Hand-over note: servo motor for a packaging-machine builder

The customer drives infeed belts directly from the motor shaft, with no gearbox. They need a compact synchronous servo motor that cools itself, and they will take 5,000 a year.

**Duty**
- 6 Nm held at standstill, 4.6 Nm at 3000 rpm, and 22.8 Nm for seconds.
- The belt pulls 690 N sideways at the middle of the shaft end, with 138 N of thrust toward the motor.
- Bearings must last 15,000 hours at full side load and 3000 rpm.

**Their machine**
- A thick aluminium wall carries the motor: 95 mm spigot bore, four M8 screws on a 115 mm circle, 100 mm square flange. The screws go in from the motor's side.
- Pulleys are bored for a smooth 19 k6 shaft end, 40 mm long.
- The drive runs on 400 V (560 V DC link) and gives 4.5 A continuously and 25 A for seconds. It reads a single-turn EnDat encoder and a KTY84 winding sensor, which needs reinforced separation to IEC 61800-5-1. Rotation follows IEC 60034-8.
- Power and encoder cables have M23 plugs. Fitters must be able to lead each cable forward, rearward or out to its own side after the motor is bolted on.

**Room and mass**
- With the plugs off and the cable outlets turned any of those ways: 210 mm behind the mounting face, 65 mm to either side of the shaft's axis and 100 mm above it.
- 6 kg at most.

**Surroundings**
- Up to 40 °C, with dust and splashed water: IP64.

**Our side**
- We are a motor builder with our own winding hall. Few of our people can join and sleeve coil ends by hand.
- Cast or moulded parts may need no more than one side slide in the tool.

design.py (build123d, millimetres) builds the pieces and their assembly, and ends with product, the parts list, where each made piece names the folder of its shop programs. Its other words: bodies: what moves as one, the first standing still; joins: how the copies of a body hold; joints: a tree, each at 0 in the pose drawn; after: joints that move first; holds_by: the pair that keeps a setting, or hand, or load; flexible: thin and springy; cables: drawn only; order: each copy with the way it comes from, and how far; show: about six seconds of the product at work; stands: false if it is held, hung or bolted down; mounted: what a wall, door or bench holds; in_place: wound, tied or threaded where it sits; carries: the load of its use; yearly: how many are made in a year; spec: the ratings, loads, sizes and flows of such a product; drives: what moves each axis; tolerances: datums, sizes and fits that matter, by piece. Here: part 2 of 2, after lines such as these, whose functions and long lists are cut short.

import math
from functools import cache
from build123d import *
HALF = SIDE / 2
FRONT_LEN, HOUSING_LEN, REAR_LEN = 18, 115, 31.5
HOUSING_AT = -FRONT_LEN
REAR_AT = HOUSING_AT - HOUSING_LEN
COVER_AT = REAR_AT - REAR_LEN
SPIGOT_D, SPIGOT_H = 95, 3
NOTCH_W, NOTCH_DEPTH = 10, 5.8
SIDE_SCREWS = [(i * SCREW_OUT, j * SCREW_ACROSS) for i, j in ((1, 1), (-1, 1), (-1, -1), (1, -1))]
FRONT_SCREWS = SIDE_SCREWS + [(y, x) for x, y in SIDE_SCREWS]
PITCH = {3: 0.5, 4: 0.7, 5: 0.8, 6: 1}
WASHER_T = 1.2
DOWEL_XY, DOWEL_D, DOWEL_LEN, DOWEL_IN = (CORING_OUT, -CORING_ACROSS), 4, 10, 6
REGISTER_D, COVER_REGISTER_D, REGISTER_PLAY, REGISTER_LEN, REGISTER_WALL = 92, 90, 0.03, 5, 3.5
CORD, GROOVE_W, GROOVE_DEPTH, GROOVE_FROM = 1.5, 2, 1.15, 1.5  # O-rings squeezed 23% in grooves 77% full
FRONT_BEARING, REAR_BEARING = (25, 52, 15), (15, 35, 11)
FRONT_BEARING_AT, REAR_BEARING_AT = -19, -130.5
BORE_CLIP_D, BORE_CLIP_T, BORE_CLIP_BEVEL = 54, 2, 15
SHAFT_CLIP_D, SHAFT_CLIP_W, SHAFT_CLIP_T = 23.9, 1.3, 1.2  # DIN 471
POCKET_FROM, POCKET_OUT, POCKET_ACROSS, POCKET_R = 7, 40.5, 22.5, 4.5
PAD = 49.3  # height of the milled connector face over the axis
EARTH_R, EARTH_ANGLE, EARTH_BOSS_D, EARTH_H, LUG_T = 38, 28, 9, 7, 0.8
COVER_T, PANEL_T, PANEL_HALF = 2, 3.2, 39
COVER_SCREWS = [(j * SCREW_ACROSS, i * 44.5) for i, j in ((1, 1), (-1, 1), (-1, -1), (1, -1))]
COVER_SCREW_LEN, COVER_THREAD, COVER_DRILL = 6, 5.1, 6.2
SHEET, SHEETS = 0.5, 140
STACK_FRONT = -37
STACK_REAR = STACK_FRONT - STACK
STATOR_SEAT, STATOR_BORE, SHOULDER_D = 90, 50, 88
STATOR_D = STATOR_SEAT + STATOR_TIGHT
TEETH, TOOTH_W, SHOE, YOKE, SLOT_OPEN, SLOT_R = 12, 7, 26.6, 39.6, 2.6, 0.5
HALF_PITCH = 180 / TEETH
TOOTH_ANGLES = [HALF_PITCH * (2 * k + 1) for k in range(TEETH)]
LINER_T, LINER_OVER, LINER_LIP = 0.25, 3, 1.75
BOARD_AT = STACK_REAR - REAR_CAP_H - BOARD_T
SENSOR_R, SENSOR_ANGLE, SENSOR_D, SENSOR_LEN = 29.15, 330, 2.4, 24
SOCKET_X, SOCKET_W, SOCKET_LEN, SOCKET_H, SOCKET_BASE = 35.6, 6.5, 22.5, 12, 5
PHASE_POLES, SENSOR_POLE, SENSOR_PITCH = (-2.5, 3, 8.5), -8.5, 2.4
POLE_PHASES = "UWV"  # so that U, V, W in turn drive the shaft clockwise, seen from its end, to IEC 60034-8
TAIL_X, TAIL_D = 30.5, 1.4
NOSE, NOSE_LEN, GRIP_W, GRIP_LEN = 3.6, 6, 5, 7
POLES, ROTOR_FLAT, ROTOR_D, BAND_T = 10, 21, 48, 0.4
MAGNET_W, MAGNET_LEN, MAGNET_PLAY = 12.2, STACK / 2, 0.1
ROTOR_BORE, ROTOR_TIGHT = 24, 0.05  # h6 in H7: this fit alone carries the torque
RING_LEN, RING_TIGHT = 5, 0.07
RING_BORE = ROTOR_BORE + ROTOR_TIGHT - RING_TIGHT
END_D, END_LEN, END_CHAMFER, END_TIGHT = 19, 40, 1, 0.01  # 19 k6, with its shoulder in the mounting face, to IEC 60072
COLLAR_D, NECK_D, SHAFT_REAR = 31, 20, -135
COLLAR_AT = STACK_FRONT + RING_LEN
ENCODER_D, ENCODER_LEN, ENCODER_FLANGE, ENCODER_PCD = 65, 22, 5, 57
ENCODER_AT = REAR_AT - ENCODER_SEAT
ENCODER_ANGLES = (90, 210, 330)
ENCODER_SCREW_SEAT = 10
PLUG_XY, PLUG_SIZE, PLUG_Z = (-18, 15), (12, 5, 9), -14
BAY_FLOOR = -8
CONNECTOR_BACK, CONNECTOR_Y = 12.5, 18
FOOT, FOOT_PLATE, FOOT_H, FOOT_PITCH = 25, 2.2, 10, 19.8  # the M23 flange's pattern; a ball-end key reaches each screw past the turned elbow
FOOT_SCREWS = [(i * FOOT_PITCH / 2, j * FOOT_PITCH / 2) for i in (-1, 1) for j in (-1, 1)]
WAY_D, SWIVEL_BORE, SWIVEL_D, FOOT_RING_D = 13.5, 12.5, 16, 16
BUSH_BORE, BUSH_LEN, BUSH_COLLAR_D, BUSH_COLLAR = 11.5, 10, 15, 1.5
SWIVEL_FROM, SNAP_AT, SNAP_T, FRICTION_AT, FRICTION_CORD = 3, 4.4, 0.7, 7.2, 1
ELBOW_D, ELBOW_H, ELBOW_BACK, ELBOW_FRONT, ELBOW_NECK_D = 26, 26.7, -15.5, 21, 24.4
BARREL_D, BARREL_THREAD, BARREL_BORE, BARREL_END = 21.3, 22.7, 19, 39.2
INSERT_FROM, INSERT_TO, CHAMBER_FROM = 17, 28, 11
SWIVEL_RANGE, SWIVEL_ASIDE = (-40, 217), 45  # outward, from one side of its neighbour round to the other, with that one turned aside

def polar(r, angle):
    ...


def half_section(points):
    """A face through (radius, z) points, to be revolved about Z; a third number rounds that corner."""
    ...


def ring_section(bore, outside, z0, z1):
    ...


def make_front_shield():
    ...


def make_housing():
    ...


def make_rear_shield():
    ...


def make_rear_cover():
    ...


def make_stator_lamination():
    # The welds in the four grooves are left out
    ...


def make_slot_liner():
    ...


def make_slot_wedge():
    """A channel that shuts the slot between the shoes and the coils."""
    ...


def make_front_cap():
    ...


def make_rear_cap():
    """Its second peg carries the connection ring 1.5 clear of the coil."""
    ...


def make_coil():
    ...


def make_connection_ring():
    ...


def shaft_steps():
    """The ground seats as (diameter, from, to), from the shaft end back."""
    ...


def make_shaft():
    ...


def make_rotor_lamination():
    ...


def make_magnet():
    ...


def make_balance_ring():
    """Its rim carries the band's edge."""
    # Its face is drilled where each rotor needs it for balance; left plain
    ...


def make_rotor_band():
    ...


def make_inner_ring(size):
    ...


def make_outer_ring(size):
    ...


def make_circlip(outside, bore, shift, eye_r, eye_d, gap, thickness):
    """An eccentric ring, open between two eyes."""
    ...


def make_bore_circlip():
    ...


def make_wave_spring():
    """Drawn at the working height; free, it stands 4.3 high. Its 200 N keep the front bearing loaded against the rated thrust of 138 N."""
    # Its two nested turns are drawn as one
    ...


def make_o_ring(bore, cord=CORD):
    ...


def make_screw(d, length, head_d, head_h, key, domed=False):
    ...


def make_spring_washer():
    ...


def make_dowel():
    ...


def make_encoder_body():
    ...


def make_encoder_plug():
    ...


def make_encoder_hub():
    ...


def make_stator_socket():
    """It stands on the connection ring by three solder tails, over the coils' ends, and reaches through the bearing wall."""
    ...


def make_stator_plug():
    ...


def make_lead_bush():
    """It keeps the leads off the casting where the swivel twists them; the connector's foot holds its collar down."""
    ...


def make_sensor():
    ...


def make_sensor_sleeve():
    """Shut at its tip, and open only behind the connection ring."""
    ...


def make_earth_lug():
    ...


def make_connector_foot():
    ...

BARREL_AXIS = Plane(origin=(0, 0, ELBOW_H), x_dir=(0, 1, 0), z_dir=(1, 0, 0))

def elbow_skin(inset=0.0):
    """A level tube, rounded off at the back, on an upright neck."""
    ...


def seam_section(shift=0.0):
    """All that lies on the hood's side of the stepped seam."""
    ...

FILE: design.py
@cache
def elbow_shell():
    with BuildPart() as seam:
        extrude(seam_section(-0.2), amount=20, both=True)
        extrude(seam_section(0.2), amount=20, both=True, mode=Mode.SUBTRACT)
        add(elbow_skin(0.4), mode=Mode.SUBTRACT)
    with BuildPart() as shell:
        add(elbow_skin())
        add(seam.part, mode=Mode.SUBTRACT)
        # Swivel spigot, the lug of the closing screw, and a flat pad on each cheek
        spigot, tip = SWIVEL_D / 2 - 0.03, SWIVEL_FROM + 0.2
        revolve(half_section([(0, tip), (spigot - 0.3, tip), (spigot, tip + 0.5), (spigot, FOOT_H), (0, FOOT_H)]), axis=Axis.Z)
        revolve(ring_section(SWIVEL_D - 1.8, SWIVEL_D, SNAP_AT, SNAP_AT + SNAP_T), axis=Axis.Z, mode=Mode.SUBTRACT)
        revolve(ring_section(SWIVEL_D - 1.6 * FRICTION_CORD, SWIVEL_D, FRICTION_AT - 0.7, FRICTION_AT + 0.7), axis=Axis.Z, mode=Mode.SUBTRACT)
        with Locations((ELBOW_BACK + 3.7, 0, FOOT_H + 0.4)):
            Cylinder(3.5, 8, align=(Align.CENTER, Align.CENTER, Align.MIN))
        with BuildSketch(Plane.XZ):
            with Locations((9.5, ELBOW_H)):
                RegularPolygon(3.8, 8, major_radius=False, rotation=22.5)
        extrude(amount=ELBOW_D / 2 + 0.6, both=True)
        # The way for the leads
        Cylinder(SWIVEL_BORE / 2, ELBOW_H, align=(Align.CENTER, Align.CENTER, Align.MIN), mode=Mode.SUBTRACT)
        with BuildSketch(BARREL_AXIS.offset(-8)):
            Circle(BARREL_BORE / 2)
        extrude(amount=ELBOW_FRONT + 8, mode=Mode.SUBTRACT)
    return shell.part


def make_connector_neck():
    with BuildPart() as neck:
        add(elbow_shell())
        extrude(seam_section(), amount=20, both=True, mode=Mode.SUBTRACT)
    return neck.part


def make_connector_hood():
    with BuildPart() as hood:
        add(elbow_shell())
        extrude(seam_section(), amount=20, both=True, mode=Mode.INTERSECT)
    return hood.part


def make_swivel_ring():
    """A split ring: it closes into the neck's groove on the way in, and springs out into the foot's."""
    with BuildPart() as ring:
        revolve(half_section([(SWIVEL_D / 2 - 0.45, 0), (SWIVEL_D / 2, 0), (SWIVEL_D / 2 + 0.4, SNAP_T - 0.2), (SWIVEL_D / 2 + 0.4, SNAP_T), (SWIVEL_D / 2 - 0.45, SNAP_T)]), axis=Axis.Z, revolution_arc=335)
    return ring.part


def make_connector_barrel():
    """M23 x 1, with six flutes through the thread for quick-lock plugs; Z is its axis."""
    root, crest, bore = BARREL_D / 2, BARREL_THREAD / 2, BARREL_BORE / 2
    first, ridges = 27, 11
    thread = [p for k in range(ridges) for p in ((root, first + k + 0.05), (crest, first + k + 0.4), (crest, first + k + 0.6), (root, first + k + 0.95))]
    with BuildPart() as barrel:
        revolve(half_section([(bore, ELBOW_FRONT), (root, ELBOW_FRONT), (root, 23.5), (crest, 23.8), (crest, 24.7), (root, 25), *thread,
                              (root, BARREL_END - 0.4), (root - 0.4, BARREL_END), (bore, BARREL_END)]), axis=Axis.Z)
        with BuildSketch(Plane.XY.offset(first - 0.5)):
            for angle, width in ((0, 4.6), (48, 3), (-48, 3)):
                Rectangle(30, width, rotation=angle)
            Circle(root + 0.1, mode=Mode.SUBTRACT)
        extrude(amount=ridges + 1, mode=Mode.SUBTRACT)
    return barrel.part


# Contacts as seen in the barrel
# Bare pins stand 4 apart from phase to phase or earth, and 7.6 from a phase to the sensor's
PIN_R = 6
EARTH_PIN = (PIN_R, 0)
PHASE_PINS = [polar(PIN_R, a) for a in (180, 240, 300)]  # U, V, W
PILOT_PINS = [polar(PIN_R + 0.3, 85), polar(PIN_R + 0.3, 60), polar(PIN_R + 0.3, 35), polar(3.3, 60)]  # temperature sensor, and two spare for a brake
SIGNAL_PINS = [polar(6, 15 + k * 30) for k in range(12)] + [polar(3, 45 + k * 90) for k in range(4)] + [(0, 0)]
CONTACT_TAIL = INSERT_FROM - 3


def make_insert(pins, shroud, back=INSERT_FROM):
    """A contact carrier with a keyed shroud; pins are (places, diameter). Where it reaches back over the crimps, each lies in a chamber of its own."""
    with BuildPart() as insert:
        revolve(half_section([(0, back), (BARREL_BORE / 2, back), (BARREL_BORE / 2, shroud), (BARREL_BORE / 2 - 1, shroud), (BARREL_BORE / 2 - 1, INSERT_TO), (0, INSERT_TO)]), axis=Axis.Z)
        with Locations((0, BARREL_BORE / 2 - 1.3, INSERT_TO)):
            Box(1.6, 1.4, shroud - INSERT_TO, align=(Align.CENTER, Align.CENTER, Align.MIN))
        for places, d in pins:
            with Locations(*places):
                Hole(d / 2, 50)
                Cylinder(0.7 * d + 0.1, INSERT_FROM, align=(Align.CENTER, Align.CENTER, Align.MIN), mode=Mode.SUBTRACT)
    return insert.part


def make_contact(d, tip):
    with BuildPart() as contact:
        revolve(half_section([(0, CONTACT_TAIL), (0.7 * d, CONTACT_TAIL), (0.7 * d, INSERT_FROM), (d / 2, INSERT_FROM), (d / 2, tip), (0, tip)]), axis=Axis.Z)
        fillet(contact.faces().sort_by(Axis.Z)[-1].edges(), 0.4 * d)
    return contact.part


# ---------------------------------------------------------------- places

MOTOR = Pos(0, 0, HALF) * Plane.YZ.location
FLIP = Rot(X=180)
SIGNAL = Pos(REAR_AT - CONNECTOR_BACK, -CONNECTOR_Y, HALF + PAD)
POWER = Pos(REAR_AT - CONNECTOR_BACK, CONNECTOR_Y, HALF + PAD)
BARREL = BARREL_AXIS.location


def at(station, xy=(0, 0), turn=0):
    return MOTOR * Pos(*xy, station) * Rot(Z=turn)


# ---------------------------------------------------------------- leads

FORWARD, REARWARD, UP, DOWN = (1, 0, 0), (-1, 0, 0), (0, 0, 1), (0, 0, -1)
LUG_TURN = EARTH_ANGLE + 98


def spot(station, xy):
    """A point of the motor in the product's frame."""
    return [station, xy[0], HALF + xy[1]]


def up_to_contact(body, place, station, y, pin, bend, chamber=False):
    """From the mouth of the bush up through the swivel, and round the elbow to the tail of a contact."""
    base, level = place.position, HALF + PAD + ELBOW_H + pin[1]
    ends = (CHAMBER_FROM, CONTACT_TAIL) if chamber else (CONTACT_TAIL,)
    return [["frame", [station, y, base.Z - BUSH_LEN], UP], [body, [station, y, level - bend - 1], UP],
            *[[body, [base.X + x, base.Y + pin[0], level], FORWARD] for x in ends]]


def from_plug(xy, bend, r, in_bush, pin):
    """Out of the stator plug, round a quarter turn, and past the encoder at radius r to the power elbow; the bow lets the plug be drawn."""
    back, angle = BOARD_AT - SOCKET_H - GRIP_LEN, 42
    station, y = POWER.position.X + in_bush[0], CONNECTOR_Y + in_bush[1]
    run = (station - back + bend) / 30
    return [["frame", spot(back, xy), REARWARD], ["frame", spot(back - bend, (xy[0], xy[1] + bend)), UP],
            ["frame", spot((station + back - bend) / 2, polar(r, angle)), (run * 1.5, *polar(1, angle + 90))],
            *up_to_contact("power elbow", POWER, station, y, pin, 9 + max(pin[1], 0), chamber=True)]


def leads():
    cables = []
    phases = dict(zip("UVW", zip(PHASE_PINS, ("blue", "brown", "black"))))
    for y, phase, bend, r, in_bush in zip(PHASE_POLES, POLE_PHASES, (9, 7, 5), (34, 36, 38), ((-1.5, -3.2), (-1.7, 1.2), (1, -1.2))):
        pin, colour = phases[phase]
        cables.append((1.6, colour, from_plug((SOCKET_X, y), bend, r, in_bush, pin)))
    for side, pin in zip((-1, 1), PILOT_PINS):
        foot, bend = Vector(polar(SENSOR_R + 0.6 * side, SENSOR_ANGLE)), 3.6
        entry = Vector(TAIL_X - 1 + 0.9 * side, -SOCKET_LEN / 2)
        run = (entry - foot).normalized()
        cables.append((1.1, "white", [["frame", spot(BOARD_AT, tuple(foot)), REARWARD], *[["frame", spot(BOARD_AT - bend, tuple(p)), (0, run.X, run.Y)] for p in (foot + run * bend, entry)]]))
        cables.append((1.1, "white", from_plug((SOCKET_X + side * SENSOR_PITCH / 2, SENSOR_POLE), 10.8, 38 + side, (-3.6, 1 + 0.9 * side), pin)))
    station, heading = REAR_AT - EARTH_H - 1.6, polar(1, LUG_TURN)
    mouth = Vector(polar(EARTH_R, EARTH_ANGLE)) + Vector(heading) * 9.5
    cables.append((1.6, "green", [["frame", spot(station, (mouth.X, mouth.Y)), (0, *heading)],
                                  *up_to_contact("power elbow", POWER, POWER.position.X + 1.8, CONNECTOR_Y + 4, EARTH_PIN, 9, chamber=True)]))
    colours = ("brown", "white", "blue", "grey", "violet", "yellow", "pink", "grey", "green", "yellow", "blue", "red")
    # The encoder's six twisted pairs are drawn side by side
    for k, (pin, colour) in enumerate(zip(SIGNAL_PINS, colours)):
        station, y = ENCODER_AT + BAY_FLOOR - (1.9 if pin[1] > 0 else 0.9), PLUG_XY[0] + (2.5 - k if k < 6 else k - 8.5) * 1.27
        cables.append((0.7, colour, [["frame", spot(station, (y, PLUG_XY[1] + PLUG_SIZE[1] / 2)), UP], *up_to_contact("signal elbow", SIGNAL, station, y, pin, 9 + pin[1])]))
    return [{"d": d, "finish": f"{colour} plastic", "through": through} for d, colour, through in cables]


def copies(name, first, last=None):
    return [f"{name}-{k}" for k in (range(1, first + 1) if last is None else range(first, last + 1))]


def put(names, way, travel):
    return {"put": [names] if isinstance(names, str) else names, "from": way, "travel": travel}


if __name__ == "__main__":
    stator_sheet, rotor_sheet = make_stator_lamination(), make_rotor_lamination()
    front_cap, rear_cap, liner, wedge = make_front_cap(), make_rear_cap(), make_slot_liner(), make_slot_wedge()
    coil, magnet, ring = make_coil(), make_magnet(), make_balance_ring()
    o_ring, foot_ring = make_o_ring(REGISTER_D - 2 * CORD), make_o_ring(FOOT_RING_D)
    washer, dowel, bush = make_spring_washer(), make_dowel(), make_lead_bush()
    front_screw, rear_screw, cover_screw = make_screw(4, 25, 7, 4, 3), make_screw(4, 20, 7, 4, 3), make_screw(4, COVER_SCREW_LEN, 7, 2.8, 2.5)
    foot_screw, encoder_screw = make_screw(3, 8, 5.7, 1.65, 2, domed=True), make_screw(3, 10, 5.5, 3, 2.5)
    foot, neck, hood, barrel = make_connector_foot(), make_connector_neck(), make_connector_hood(), make_connector_barrel()
    swivel_ring, friction_ring = make_swivel_ring(), make_o_ring(SWIVEL_D - 1.5 * FRICTION_CORD, FRICTION_CORD)
    phase_pin, small_pin = make_contact(2, BARREL_END - 2.5), make_contact(1, BARREL_END - 4)
    groove, earth = GROOVE_FROM + GROOVE_W / 2, polar(EARTH_R, EARTH_ANGLE)
    assembly = Compound(children=[
        at(HOUSING_AT) * make_housing(),  # Housing-1
        at(0) * make_front_shield(),  # Front shield-1
        at(REAR_AT) * make_rear_shield(),  # Rear shield-1
        at(COVER_AT) * make_rear_cover(),  # Rear cover-1
        *[at(station) * o_ring for station in (HOUSING_AT - groove, REAR_AT + groove)],  # Register O-ring
        at(COVER_AT + groove) * make_o_ring(COVER_REGISTER_D - 2 * CORD),  # Cover O-ring-1
        *[at(station, DOWEL_XY) * dowel for station in (HOUSING_AT - DOWEL_IN, REAR_AT + DOWEL_IN - DOWEL_LEN)],  # Dowel
        *[at(-NOTCH_DEPTH, xy) * washer for xy in FRONT_SCREWS],  # Spring washer
        *[at(REAR_AT - POCKET_FROM, xy) * FLIP * washer for xy in SIDE_SCREWS],  # Spring washer
        at(REAR_AT - EARTH_H - LUG_T, earth) * FLIP * washer,  # Spring washer
        *[at(WASHER_T - NOTCH_DEPTH, xy) * front_screw for xy in FRONT_SCREWS],  # Front screw
        *[at(REAR_AT - POCKET_FROM - WASHER_T, xy) * FLIP * rear_screw for xy in SIDE_SCREWS],  # Rear screw
        *[at(COVER_AT - COVER_T, xy) * FLIP * cover_screw for xy in COVER_SCREWS],  # Cover screw
        *[at(STACK_FRONT - SHEET * (k + 1)) * stator_sheet for k in range(SHEETS)],  # Stator lamination
        *[at(STACK_REAR - LINER_OVER, turn=a - HALF_PITCH) * liner for a in TOOTH_ANGLES],  # Slot liner
        *[at(STACK_FRONT, turn=a) * front_cap for a in TOOTH_ANGLES],  # Front cap
        *[at(STACK_REAR, turn=a) * FLIP * rear_cap for a in TOOTH_ANGLES],  # Rear cap
        *[at(STACK_REAR, turn=a) * coil for a in TOOTH_ANGLES],  # Coil
        *[at(STACK_REAR - LINER_OVER, turn=a - HALF_PITCH) * wedge for a in TOOTH_ANGLES],  # Slot wedge
        at(BOARD_AT, polar(SENSOR_R, SENSOR_ANGLE)) * make_sensor_sleeve(),  # Sensor sleeve-1
        at(BOARD_AT, polar(SENSOR_R, SENSOR_ANGLE)) * make_sensor(),  # Temperature sensor-1
        at(BOARD_AT) * make_connection_ring(),  # Connection ring-1
        at(BOARD_AT) * make_stator_socket(),  # Stator socket-1
        at(BOARD_AT - SOCKET_H) * make_stator_plug(),  # Stator plug-1
        at(0) * make_shaft(),  # Shaft-1
        *[place * ring for place in (at(STACK_FRONT), at(STACK_REAR) * FLIP)],  # Balance ring
        *[at(STACK_FRONT - SHEET * (k + 1)) * rotor_sheet for k in range(SHEETS)],  # Rotor lamination
        *[at(STACK_REAR + row * MAGNET_LEN, turn=k * 360 / POLES) * magnet for k in range(POLES) for row in (0, 1)],  # Magnet
        at(STACK_REAR) * make_rotor_band(),  # Rotor band-1
        at(FRONT_BEARING_AT) * make_inner_ring(FRONT_BEARING),  # Front bearing inner ring-1
        at(FRONT_BEARING_AT) * make_outer_ring(FRONT_BEARING),  # Front bearing outer ring-1
        at(REAR_BEARING_AT) * make_inner_ring(REAR_BEARING),  # Rear bearing inner ring-1
        at(REAR_BEARING_AT) * make_outer_ring(REAR_BEARING),  # Rear bearing outer ring-1
        at(FRONT_BEARING_AT - BORE_CLIP_T) * make_bore_circlip(),  # Bore circlip-1
        at(FRONT_BEARING_AT + FRONT_BEARING[2]) * make_circlip(28.7, SHAFT_CLIP_D, -0.6, 14.4, 4.2, 11, SHAFT_CLIP_T),  # Shaft circlip-1
        at(REAR_AT) * make_wave_spring(),  # Wave spring-1
        at(ENCODER_AT) * make_encoder_body(),  # Encoder body-1
        at(ENCODER_AT) * make_encoder_hub(),  # Encoder hub-1
        at(ENCODER_AT - ENCODER_SCREW_SEAT) * FLIP * make_screw(5, 35, 8.5, 5, 4),  # Hub screw-1
        *[at(ENCODER_AT - ENCODER_FLANGE, polar(ENCODER_PCD / 2, a)) * FLIP * encoder_screw for a in ENCODER_ANGLES],  # Encoder screw
        at(ENCODER_AT + PLUG_Z, PLUG_XY) * make_encoder_plug(),  # Encoder plug-1
        at(REAR_AT - EARTH_H, earth, LUG_TURN) * FLIP * make_earth_lug(),  # Earth lug-1
        at(REAR_AT - EARTH_H - LUG_T - WASHER_T, earth) * FLIP * make_screw(4, 8, 7, 4, 3),  # Earth screw-1
        *[place * bush for place in (SIGNAL, POWER)],  # Lead bush
        *[place * Pos(Z=GROOVE_DEPTH / 2) * foot_ring for place in (SIGNAL, POWER)],  # Foot O-ring
        *[place * foot for place in (SIGNAL, POWER)],  # Connector foot
        *[place * Pos(*xy, FOOT_PLATE) * foot_screw for place in (SIGNAL, POWER) for xy in FOOT_SCREWS],  # Foot screw
        *[place * Pos(Z=SNAP_AT) * swivel_ring for place in (SIGNAL, POWER)],  # Swivel ring
        *[place * Pos(Z=FRICTION_AT) * friction_ring for place in (SIGNAL, POWER)],  # Swivel O-ring
        *[place * neck for place in (SIGNAL, POWER)],  # Connector neck
        *[place * hood for place in (SIGNAL, POWER)],  # Connector hood
        *[place * BARREL * barrel for place in (SIGNAL, POWER)],  # Connector barrel
        SIGNAL * BARREL * make_insert([(SIGNAL_PINS, 1)], BARREL_END - 3),  # Signal insert-1
        POWER * BARREL * make_insert([([EARTH_PIN, *PHASE_PINS], 2), (PILOT_PINS, 1)], BARREL_END, CHAMBER_FROM),  # Power insert-1
        *[SIGNAL * BARREL * Pos(xy) * small_pin for xy in SIGNAL_PINS],  # Signal contact
        *[POWER * BARREL * Pos(xy) * small_pin for xy in PILOT_PINS],  # Signal contact
        *[POWER * BARREL * Pos(xy) * phase_pin for xy in PHASE_PINS],  # Phase contact
        POWER * BARREL * Pos(EARTH_PIN) * make_contact(2, BARREL_END - 0.3),  # Earth contact-1
    ])

BLACK = "#1c1d1e paint"
RECEPTACLE = "M23 angled receptacle housing for a swivel flange, IP67"
ENCODER = "inductive absolute rotary encoder, single-turn, EnDat, 32 sine periods, 5 V 0.4 W, taper shaft 9.25"
FRONT_BALLS, REAR_BALLS = [f"deep-groove ball bearing {size}-2RS C3, two FKM lip seals, greased for life for 150 C" for size in (6205, 6202)]
SLOT_STOCK = "DMD 100 to IEC 60626: PET film between two resin-filled PET fleeces, class F, 155 C"
STATOR_SHEETS, ROTOR_SHEETS = copies("Stator lamination", SHEETS), copies("Rotor lamination", SHEETS)
COILS, FRONT_CAPS, REAR_CAPS, LINERS, WEDGES = [copies(name, TEETH) for name in ("Coil", "Front cap", "Rear cap", "Slot liner", "Slot wedge")]
MAGNETS = copies("Magnet", 2 * POLES)
SIGNAL_CONTACTS = copies("Signal contact", len(SIGNAL_PINS))
POWER_CONTACTS = [*copies("Signal contact", len(SIGNAL_PINS) + 1, len(SIGNAL_PINS) + len(PILOT_PINS)), *copies("Phase contact", 3), "Earth contact-1"]
ELBOWS = [[f"Connector {part}-{k}" for part in ("neck", "hood", "barrel")] for k in (1, 2)]

def thread(male, d, z0, z1, xy=(0, 0)):
    return {"male": male, "d": d, "pitch": PITCH[d], "from": [*xy, z0], "to": [*xy, z1]}


def fit(d, z, size):
    """A round face's band, on its size as drawn."""
    return {"at": [0, 0, z], "d": d, "size": size}


product = {
    "name": "Synchronous servo motor, 6 Nm, 3000 rpm, 100 mm flange",
    "yearly": 5000,
    "pieces": {
        "Housing": {"folder": "housing", "material": "aluminium 6063-T6", "finish": BLACK},
        # Spigot, mounting face, seats, joint faces and the earth boss are masked and stay bright; one finish a piece
        "Front shield": {"folder": "front_shield", "material": "aluminium A380", "finish": BLACK},
        "Rear shield": {"folder": "rear_shield", "material": "aluminium A380", "finish": BLACK},
        "Rear cover": {"folder": "rear_cover", "material": "aluminium A380", "finish": BLACK},
        "Shaft": {"folder": "shaft", "material": "steel C45", "finish": "steel"},
        "Stator lamination": {"folder": "stator_lamination", "material": "electrical steel M400-50A", "finish": "steel"},
        "Rotor lamination": {"folder": "rotor_lamination", "material": "electrical steel M400-50A", "finish": "steel"},
        "Balance ring": {"folder": "balance_ring", "material": "aluminium 6061-T6", "finish": "aluminium"},
        "Front cap": {"folder": "front_cap", "material": "PPS-GF40", "finish": "#c9b38a plastic"},
        "Rear cap": {"folder": "rear_cap", "material": "PPS-GF40", "finish": "#c9b38a plastic"},
        # Liners and wedges are cut from the class F laminate, which is PET throughout; plain film won't do.
        "Slot liner": {"folder": "slot_liner", "material": "PET", "stock": SLOT_STOCK, "finish": "#efe9d8 plastic", "flexible": True},
        "Slot wedge": {"folder": "slot_wedge", "material": "PET", "stock": SLOT_STOCK, "finish": "#efe9d8 plastic", "flexible": True},
        "Coil": {"folder": "coil", "material": "copper", "finish": "copper", "flexible": True},
        "Connection ring": {"folder": "connection_ring", "material": "FR4", "finish": "green plastic"},
        "Magnet": {"bought": "NdFeB magnet N42UH, loaf section 12.2 x 3 x 35, nickel plated", "finish": "nickel", "material": "neodymium", "grams": 8.7},
        "Rotor band": {"bought": "glass banding tape with epoxy, 20 x 0.13, three layers", "finish": "#c9b56a plastic", "material": "glass fibre tape", "grams": 9},
        "Front bearing inner ring": {"bought": FRONT_BALLS, "finish": "steel", "material": "bearing steel 100Cr6", "grams": 40},
        "Front bearing outer ring": {"bought": FRONT_BALLS, "finish": "steel", "material": "bearing steel 100Cr6", "grams": 88},
        "Rear bearing inner ring": {"bought": REAR_BALLS, "finish": "steel", "material": "bearing steel 100Cr6", "grams": 13},
        "Rear bearing outer ring": {"bought": REAR_BALLS, "finish": "steel", "material": "bearing steel 100Cr6", "grams": 32},
        "Bore circlip": {"bought": "bevelled circlip for a 52 bore, 2 thick, 15 degrees", "finish": "blackened steel", "material": "spring steel", "flexible": True},
        "Shaft circlip": {"bought": "circlip DIN 471 25 x 1.2", "finish": "blackened steel", "material": "spring steel", "flexible": True},
        "Wave spring": {"bought": "nested wave spring for a 35 bearing bore, two turns, three waves, free height 4.3, 200 N at 2.5",
                        "finish": "blackened steel", "material": "spring steel", "flexible": True},
        "Register O-ring": {"bought": "ORING 89x1.5", "material": "rubber FKM"},
        "Cover O-ring": {"bought": "ORING 87x1.5", "material": "rubber FKM"},
        "Foot O-ring": {"bought": "ORING 16x1.5", "material": "rubber FKM"},
        "Stator socket": {"bought": "keyed board socket, 3 poles 630 V 25 A and 2 crimp poles with reinforced separation, 180 C", "finish": "#c9b38a plastic", "material": "PPS-GF40", "grams": 4},
        "Stator plug": {"bought": "keyed latching crimp plug, 3 poles 630 V 25 A and 2 poles with reinforced separation, 180 C", "finish": "black plastic", "material": "PPS-GF40", "grams": 3},
        "Lead bush": {"bought": "collared silicone cable bush for a 13.5 hole, 10 long", "finish": "#8a4a3a rubber", "material": "silicone"},
        "Dowel": {"bought": "ISO2338 4x10"},
        "Spring washer": {"bought": "spring washer DIN 7980 4", "finish": "blackened steel", "material": "spring steel"},
        "Front screw": {"bought": "ISO4762 M4x25", "finish": "blackened steel"},
        "Rear screw": {"bought": "ISO4762 M4x20", "finish": "blackened steel"},
        "Cover screw": {"bought": "low-head socket screw DIN 7984 M4x6", "finish": "blackened steel", "material": "steel", "threads": [thread(True, 4, 0, -COVER_SCREW_LEN)]},
        "Foot screw": {"bought": "ISO7380 M3x8", "finish": "blackened steel"},
        "Encoder screw": {"bought": "ISO4762 M3x10"},
        "Hub screw": {"bought": "ISO4762 M5x35"},
        "Earth screw": {"bought": "ISO4762 M4x8"},
        "Earth lug": {"bought": "ring cable lug DIN 46234 4-1, tinned", "finish": "tin", "material": "copper"},
        "Temperature sensor": {"bought": "KTY84 silicon temperature sensor, 2 mA, insulated for 2.5 kV and 180 C, with double-insulated leads",
                               "finish": "white plastic", "material": "polyimide", "grams": 0.4},
        "Sensor sleeve": {"bought": "polyimide insulating sleeve 3 x 0.3, shut at one end, 6 kV, class H", "finish": "#b8742a plastic", "material": "polyimide"},
        "Encoder body": {"bought": ENCODER, "finish": "aluminium", "material": "aluminium", "grams": 95},
        "Encoder hub": {"bought": ENCODER, "finish": "steel", "material": "steel", "grams": 35},
        "Encoder plug": {"bought": "keyed 12-pole crimp plug, 1.27 pitch", "finish": "black plastic", "material": "PA6", "grams": 1},
        "Connector foot": {"bought": "M23 swivel flange 25 x 25", "finish": BLACK, "material": "zinc"},
        "Swivel ring": {"bought": "snap ring 16 x 0.7 of the M23 swivel flange", "finish": "steel", "material": "stainless spring steel 301", "flexible": True},
        "Swivel O-ring": {"bought": "ORING 14.5x1", "material": "rubber FKM"},
        "Connector neck": {"bought": RECEPTACLE, "finish": BLACK, "material": "zinc"},
        "Connector hood": {"bought": RECEPTACLE, "finish": BLACK, "material": "zinc"},
        "Connector barrel": {"bought": RECEPTACLE, "finish": "nickel", "material": "zinc"},
        "Signal insert": {"bought": "M23 signal insert, 17 poles, 125 V", "finish": "#3c403e plastic", "material": "PBT-GF30 V0"},
        "Power insert": {"bought": "M23 power insert, 3 + PE + 4 poles in chambers, 630 V 30 A", "finish": "#7a2a30 plastic", "material": "PA6-GF30 V0"},
        "Signal contact": {"bought": "crimp pin 1 mm, gold plated, 7 A", "finish": "gold", "material": "brass"},
        "Phase contact": {"bought": "crimp pin 2 mm, gold plated, 30 A", "finish": "gold", "material": "brass"},
        "Earth contact": {"bought": "leading crimp pin 2 mm, gold plated, 30 A", "finish": "gold", "material": "brass"},
    },
    "tolerances": {
        # Shaft end k6, front bearing seat k5, rotor seat, rear bearing seat k5
        "Shaft": {"datums": [[0, FRONT_BEARING[0] / 2, FRONT_BEARING_AT / 2], [0, COLLAR_D / 2 - 1, COLLAR_AT]],
                  "features": [fit(d, (start + end) / 2, size) for (d, start, end), size in zip(shaft_steps(), ([-0.008, 0.005], [-0.004, 0.005], "h6", [-0.004, 0.004]))]},
        "Rotor lamination": {"features": [fit(ROTOR_BORE, SHEET / 2, "H7")]},
        "Balance ring": {"features": [fit(RING_BORE, RING_LEN / 2, "H7")]},
        "Stator lamination": {"features": [fit(STATOR_D, SHEET / 2, [-0.06, 0.035])]},
        "Housing": {"features": [fit(STATOR_SEAT, -HOUSING_LEN / 2, "H6")]},
        "Front shield": {"features": [fit(SPIGOT_D, SPIGOT_H / 2, [-0.009, 0.013])]},  # j6
    },
    "bodies": {
        "frame": ["Housing-1"],
        "rotor": ["Shaft-1", *copies("Balance ring", 2), *ROTOR_SHEETS, *MAGNETS, "Rotor band-1", "Front bearing inner ring-1", "Rear bearing inner ring-1",
                  "Shaft circlip-1", "Encoder hub-1", "Hub screw-1"],
        "signal elbow": [*ELBOWS[0], "Swivel ring-1", "Swivel O-ring-1", "Signal insert-1", *SIGNAL_CONTACTS],
        "power elbow": [*ELBOWS[1], "Swivel ring-2", "Swivel O-ring-2", "Power insert-1", *POWER_CONTACTS],
    },
    "joins": [
        *[[a, b, "weld"] for a, b in zip(STATOR_SHEETS, STATOR_SHEETS[1:])],
        # The housing is heated to 170 C and shrinks onto the stack; the fit carries torque, heat and thrust at every working temperature.
        *[[sheet, "Housing-1", "press"] for sheet in STATOR_SHEETS],
        *[[name, "Connection ring-1", "solder"] for name in (*COILS, "Stator socket-1")],
        # The wound stator is dipped in varnish and baked, which bonds turns, liners, wedges, caps and sensor.
        *[[name, STATOR_SHEETS[0], "glue"] for name in (*LINERS, *FRONT_CAPS)],
        *[[name, STATOR_SHEETS[-1], "glue"] for name in REAR_CAPS],
        *[[name, sheath, "glue"] for name, sheath in (*zip(COILS, LINERS), *zip(WEDGES, LINERS))],
        ["Sensor sleeve-1", "Coil-11", "glue"], ["Temperature sensor-1", "Sensor sleeve-1", "glue"],
        *[[a, b, "press"] for a, b in zip(ROTOR_SHEETS, ROTOR_SHEETS[1:])],  # each sheet's interlocks in the pits of the next
        *[[part, "Shaft-1", "press"] for part in (*ROTOR_SHEETS, *copies("Balance ring", 2), "Front bearing inner ring-1", "Rear bearing inner ring-1")],
        *[[name, "Rotor band-1", "glue"] for name in (*MAGNETS, *copies("Balance ring", 2))],
        *[[pin, "Housing-1", "press"] for pin in copies("Dowel", 2)],
        ["Bore circlip-1", "Front shield-1", "snap"], ["Shaft circlip-1", "Shaft-1", "snap"],
        *[[f"Swivel ring-{k}", f"Connector neck-{k}", "snap"] for k in (1, 2)],
        # Screws without a spring washer go in with a medium thread lock.
        *[[name, "Rear shield-1", "glue"] for name in (*copies("Cover screw", 4), *copies("Foot screw", 8), *copies("Encoder screw", 3))],
        ["Hub screw-1", "Shaft-1", "glue"],
        ["Encoder plug-1", "Encoder body-1", "press"], ["Stator plug-1", "Stator socket-1", "press"],
        ["Signal insert-1", "Connector hood-1", "press"], ["Power insert-1", "Connector hood-2", "press"],
        *[[pin, "Signal insert-1", "press"] for pin in SIGNAL_CONTACTS],
        *[[pin, "Power insert-1", "press"] for pin in POWER_CONTACTS],
    ],
    "joints": [
        {"name": "shaft", "type": "hinge", "on": "frame", "moves": "rotor", "at": spot(FRONT_BEARING_AT, (0, 0)), "axis": FORWARD},
        {"name": "signal swivel", "type": "hinge", "on": "frame", "moves": "signal elbow", "at": SIGNAL.position, "axis": (0, 0, -1),
         "range": SWIVEL_RANGE, "after": {"power swivel": SWIVEL_ASIDE}, "holds_by": ["Swivel O-ring-1", "Connector foot-1"]},
        {"name": "power swivel", "type": "hinge", "on": "frame", "moves": "power elbow", "at": POWER.position, "axis": UP,
         "range": SWIVEL_RANGE, "after": {"signal swivel": SWIVEL_ASIDE}, "holds_by": ["Swivel O-ring-2", "Connector foot-2"]},
    ],
    "drives": [{"joint": "shaft", "by": ["Coil-1", "Magnet-1"], "rated": 6, "peak": 22.8, "speed": 18000, "brake": False}],
    # All rails come from the servo drive in its cabinet, which also holds the fuses, the current limit and the stop circuit (safe torque off). There is no brake and no fan.
    # Phases U, V, W, 400 V, 3.7 A at stall and 22 A for seconds: the drive's bridge, the power elbow's three 2 mm pins, three 0.75 mm2 ETFE leads
    #   to the stator plug and socket, the connection ring (0.67 mm2 or more along its lanes), and four coils in series a phase, in star;
    #   4.1 ohms between phases, 1.62 Nm/A, 98 V at 1000 rpm.
    # Earth: the power elbow's leading pin, a 0.75 mm2 lead, the lug under its own screw in the rear shield; bare joint faces bond the other shells.
    # Winding temperature, 2 mA from the drive's sensor input: two 1 mm pins of the power elbow, two double-insulated 0.14 mm2 leads,
    #   their own chamber of the stator plug and socket, and the insulated sensor in its sleeve between two coils: reinforced separation to IEC 61800-5-1.
    # Encoder, 5 V 0.08 A from the drive's encoder input: the signal elbow, twelve 0.09 mm2 leads in pairs (supply, sense, clock, data, sine, cosine), the keyed plug.
    "cables": leads(),
    "order": [
        {"group": "stator", "steps": [
            {"put": STATOR_SHEETS[:1]}, *[put(sheet, REARWARD, 5) for sheet in STATOR_SHEETS[1:]],
            put(LINERS, REARWARD, 80), put(FRONT_CAPS, FORWARD, 10), put(REAR_CAPS, REARWARD, 10),
            *[{"put": [name], "in_place": "wound"} for name in COILS],
            put(WEDGES, FORWARD, 85), put("Connection ring-1", REARWARD, 10), put("Stator socket-1", REARWARD, 10),
            put("Sensor sleeve-1", REARWARD, 30), put("Temperature sensor-1", REARWARD, 30)]},
        # The die stacks the rotor pack, to its height within 0.25; warmed to 220 C, it goes on the shaft as one.
        {"group": "rotor pack", "steps": [{"put": ROTOR_SHEETS[:1]}, *[put(sheet, REARWARD, 5) for sheet in ROTOR_SHEETS[1:]]]},
        {"group": "rotor", "steps": [
            {"put": ["Shaft-1"]}, *[put(part, REARWARD, 105) for part in ("Balance ring-1", "@rotor pack", "Balance ring-2")],
            *[put(name, (0, *polar(1, k // 2 * 360 / POLES)), 10) for k, name in enumerate(MAGNETS)],
            {"put": ["Rotor band-1"], "in_place": "wound"},
            put(["Rear bearing inner ring-1", "Rear bearing outer ring-1"], REARWARD, 20)]},
        {"group": "drive end", "steps": [
            {"put": ["Front shield-1"]}, put("Register O-ring-1", REARWARD, 10),
            put(["Front bearing inner ring-1", "Front bearing outer ring-1"], REARWARD, 25), put("Bore circlip-1", REARWARD, 10),
            put("@rotor", REARWARD, 70), put("Shaft circlip-1", FORWARD, 50)]},
        # The rear shield takes both connectors and their harnesses on the bench, so no lead ties it to the stator.
        {"group": "rear end", "steps": [
            {"put": ["Rear shield-1"]}, put("Register O-ring-2", FORWARD, 15), put("Wave spring-1", FORWARD, 15),
            put("Earth lug-1", REARWARD, 30), put("Spring washer-13", REARWARD, 30), put("Earth screw-1", REARWARD, 35),
            put(copies("Lead bush", 2), UP, 15), put(copies("Foot O-ring", 2), UP, 10), put(copies("Connector foot", 2), UP, 10), put(copies("Foot screw", 8), UP, 20),
            *[step for k, insert, contacts in ((1, "Signal insert-1", SIGNAL_CONTACTS), (2, "Power insert-1", POWER_CONTACTS)) for step in (
                {"group": f"contacts {k}", "steps": [{"put": [insert]}, put(contacts, REARWARD, 30)]},
                {"group": f"elbow {k}", "steps": [{"put": ELBOWS[k - 1]}, put(f"Swivel O-ring-{k}", DOWN, 10), put(f"Swivel ring-{k}", DOWN, 10)]},
                put(f"@elbow {k}", UP, 15), put(f"@contacts {k}", FORWARD, 30))]]},
        {"group": "cover", "steps": [{"put": ["Rear cover-1"]}, put("Cover O-ring-1", FORWARD, 10)]},
        {"put": ["Housing-1"]}, put("Dowel-1", FORWARD, 10), put("Dowel-2", REARWARD, 10),
        put("@stator", REARWARD, 115),  # into the heated housing
        put("@drive end", FORWARD, 125), put(copies("Spring washer", 8), FORWARD, 10), put(copies("Front screw", 8), FORWARD, 35),
        put("@rear end", REARWARD, 20), put(copies("Spring washer", 9, 12), REARWARD, 30), put(copies("Rear screw", 4), REARWARD, 50),
        put("Stator plug-1", REARWARD, 10),
        put(["Encoder body-1", "Encoder hub-1"], REARWARD, 45), put("Hub screw-1", REARWARD, 55), put(copies("Encoder screw", 3), REARWARD, 35),
        put("Encoder plug-1", REARWARD, 25),
        put("@cover", REARWARD, 10), put(copies("Cover screw", 4), REARWARD, 12),
    ],
    "show": [
        {"move": {"signal swivel": 120, "power swivel": 120}, "seconds": 1.2},
        {"move": {"signal swivel": 0, "power swivel": 0}, "seconds": 1},
        {"move": {"shaft": 1080}, "seconds": 2.2},
        {"move": {"shaft": 0}, "seconds": 1.8},
    ],
    "carries": [{"on": ["Shaft-1"], "newtons": 690}],
    "stands": False,
    "mounted": ["Front shield-1"],
    "spec": {"size": [209, 100, 140], "grams": 5300, "volts": 400, "watts": 1450, "ip": 64, "mates": [["Front shield-1", "PCD 115"]],
             "loads": [{"on": "Shaft-1", "newtons": 690, "way": DOWN, "at": spot(END_LEN / 2, (0, 0))},
                       {"on": "Shaft-1", "newtons": 138, "way": REARWARD, "at": spot(END_LEN, (0, 0))}, {"joint": "shaft", "newton_metres": 22.8}]},
}
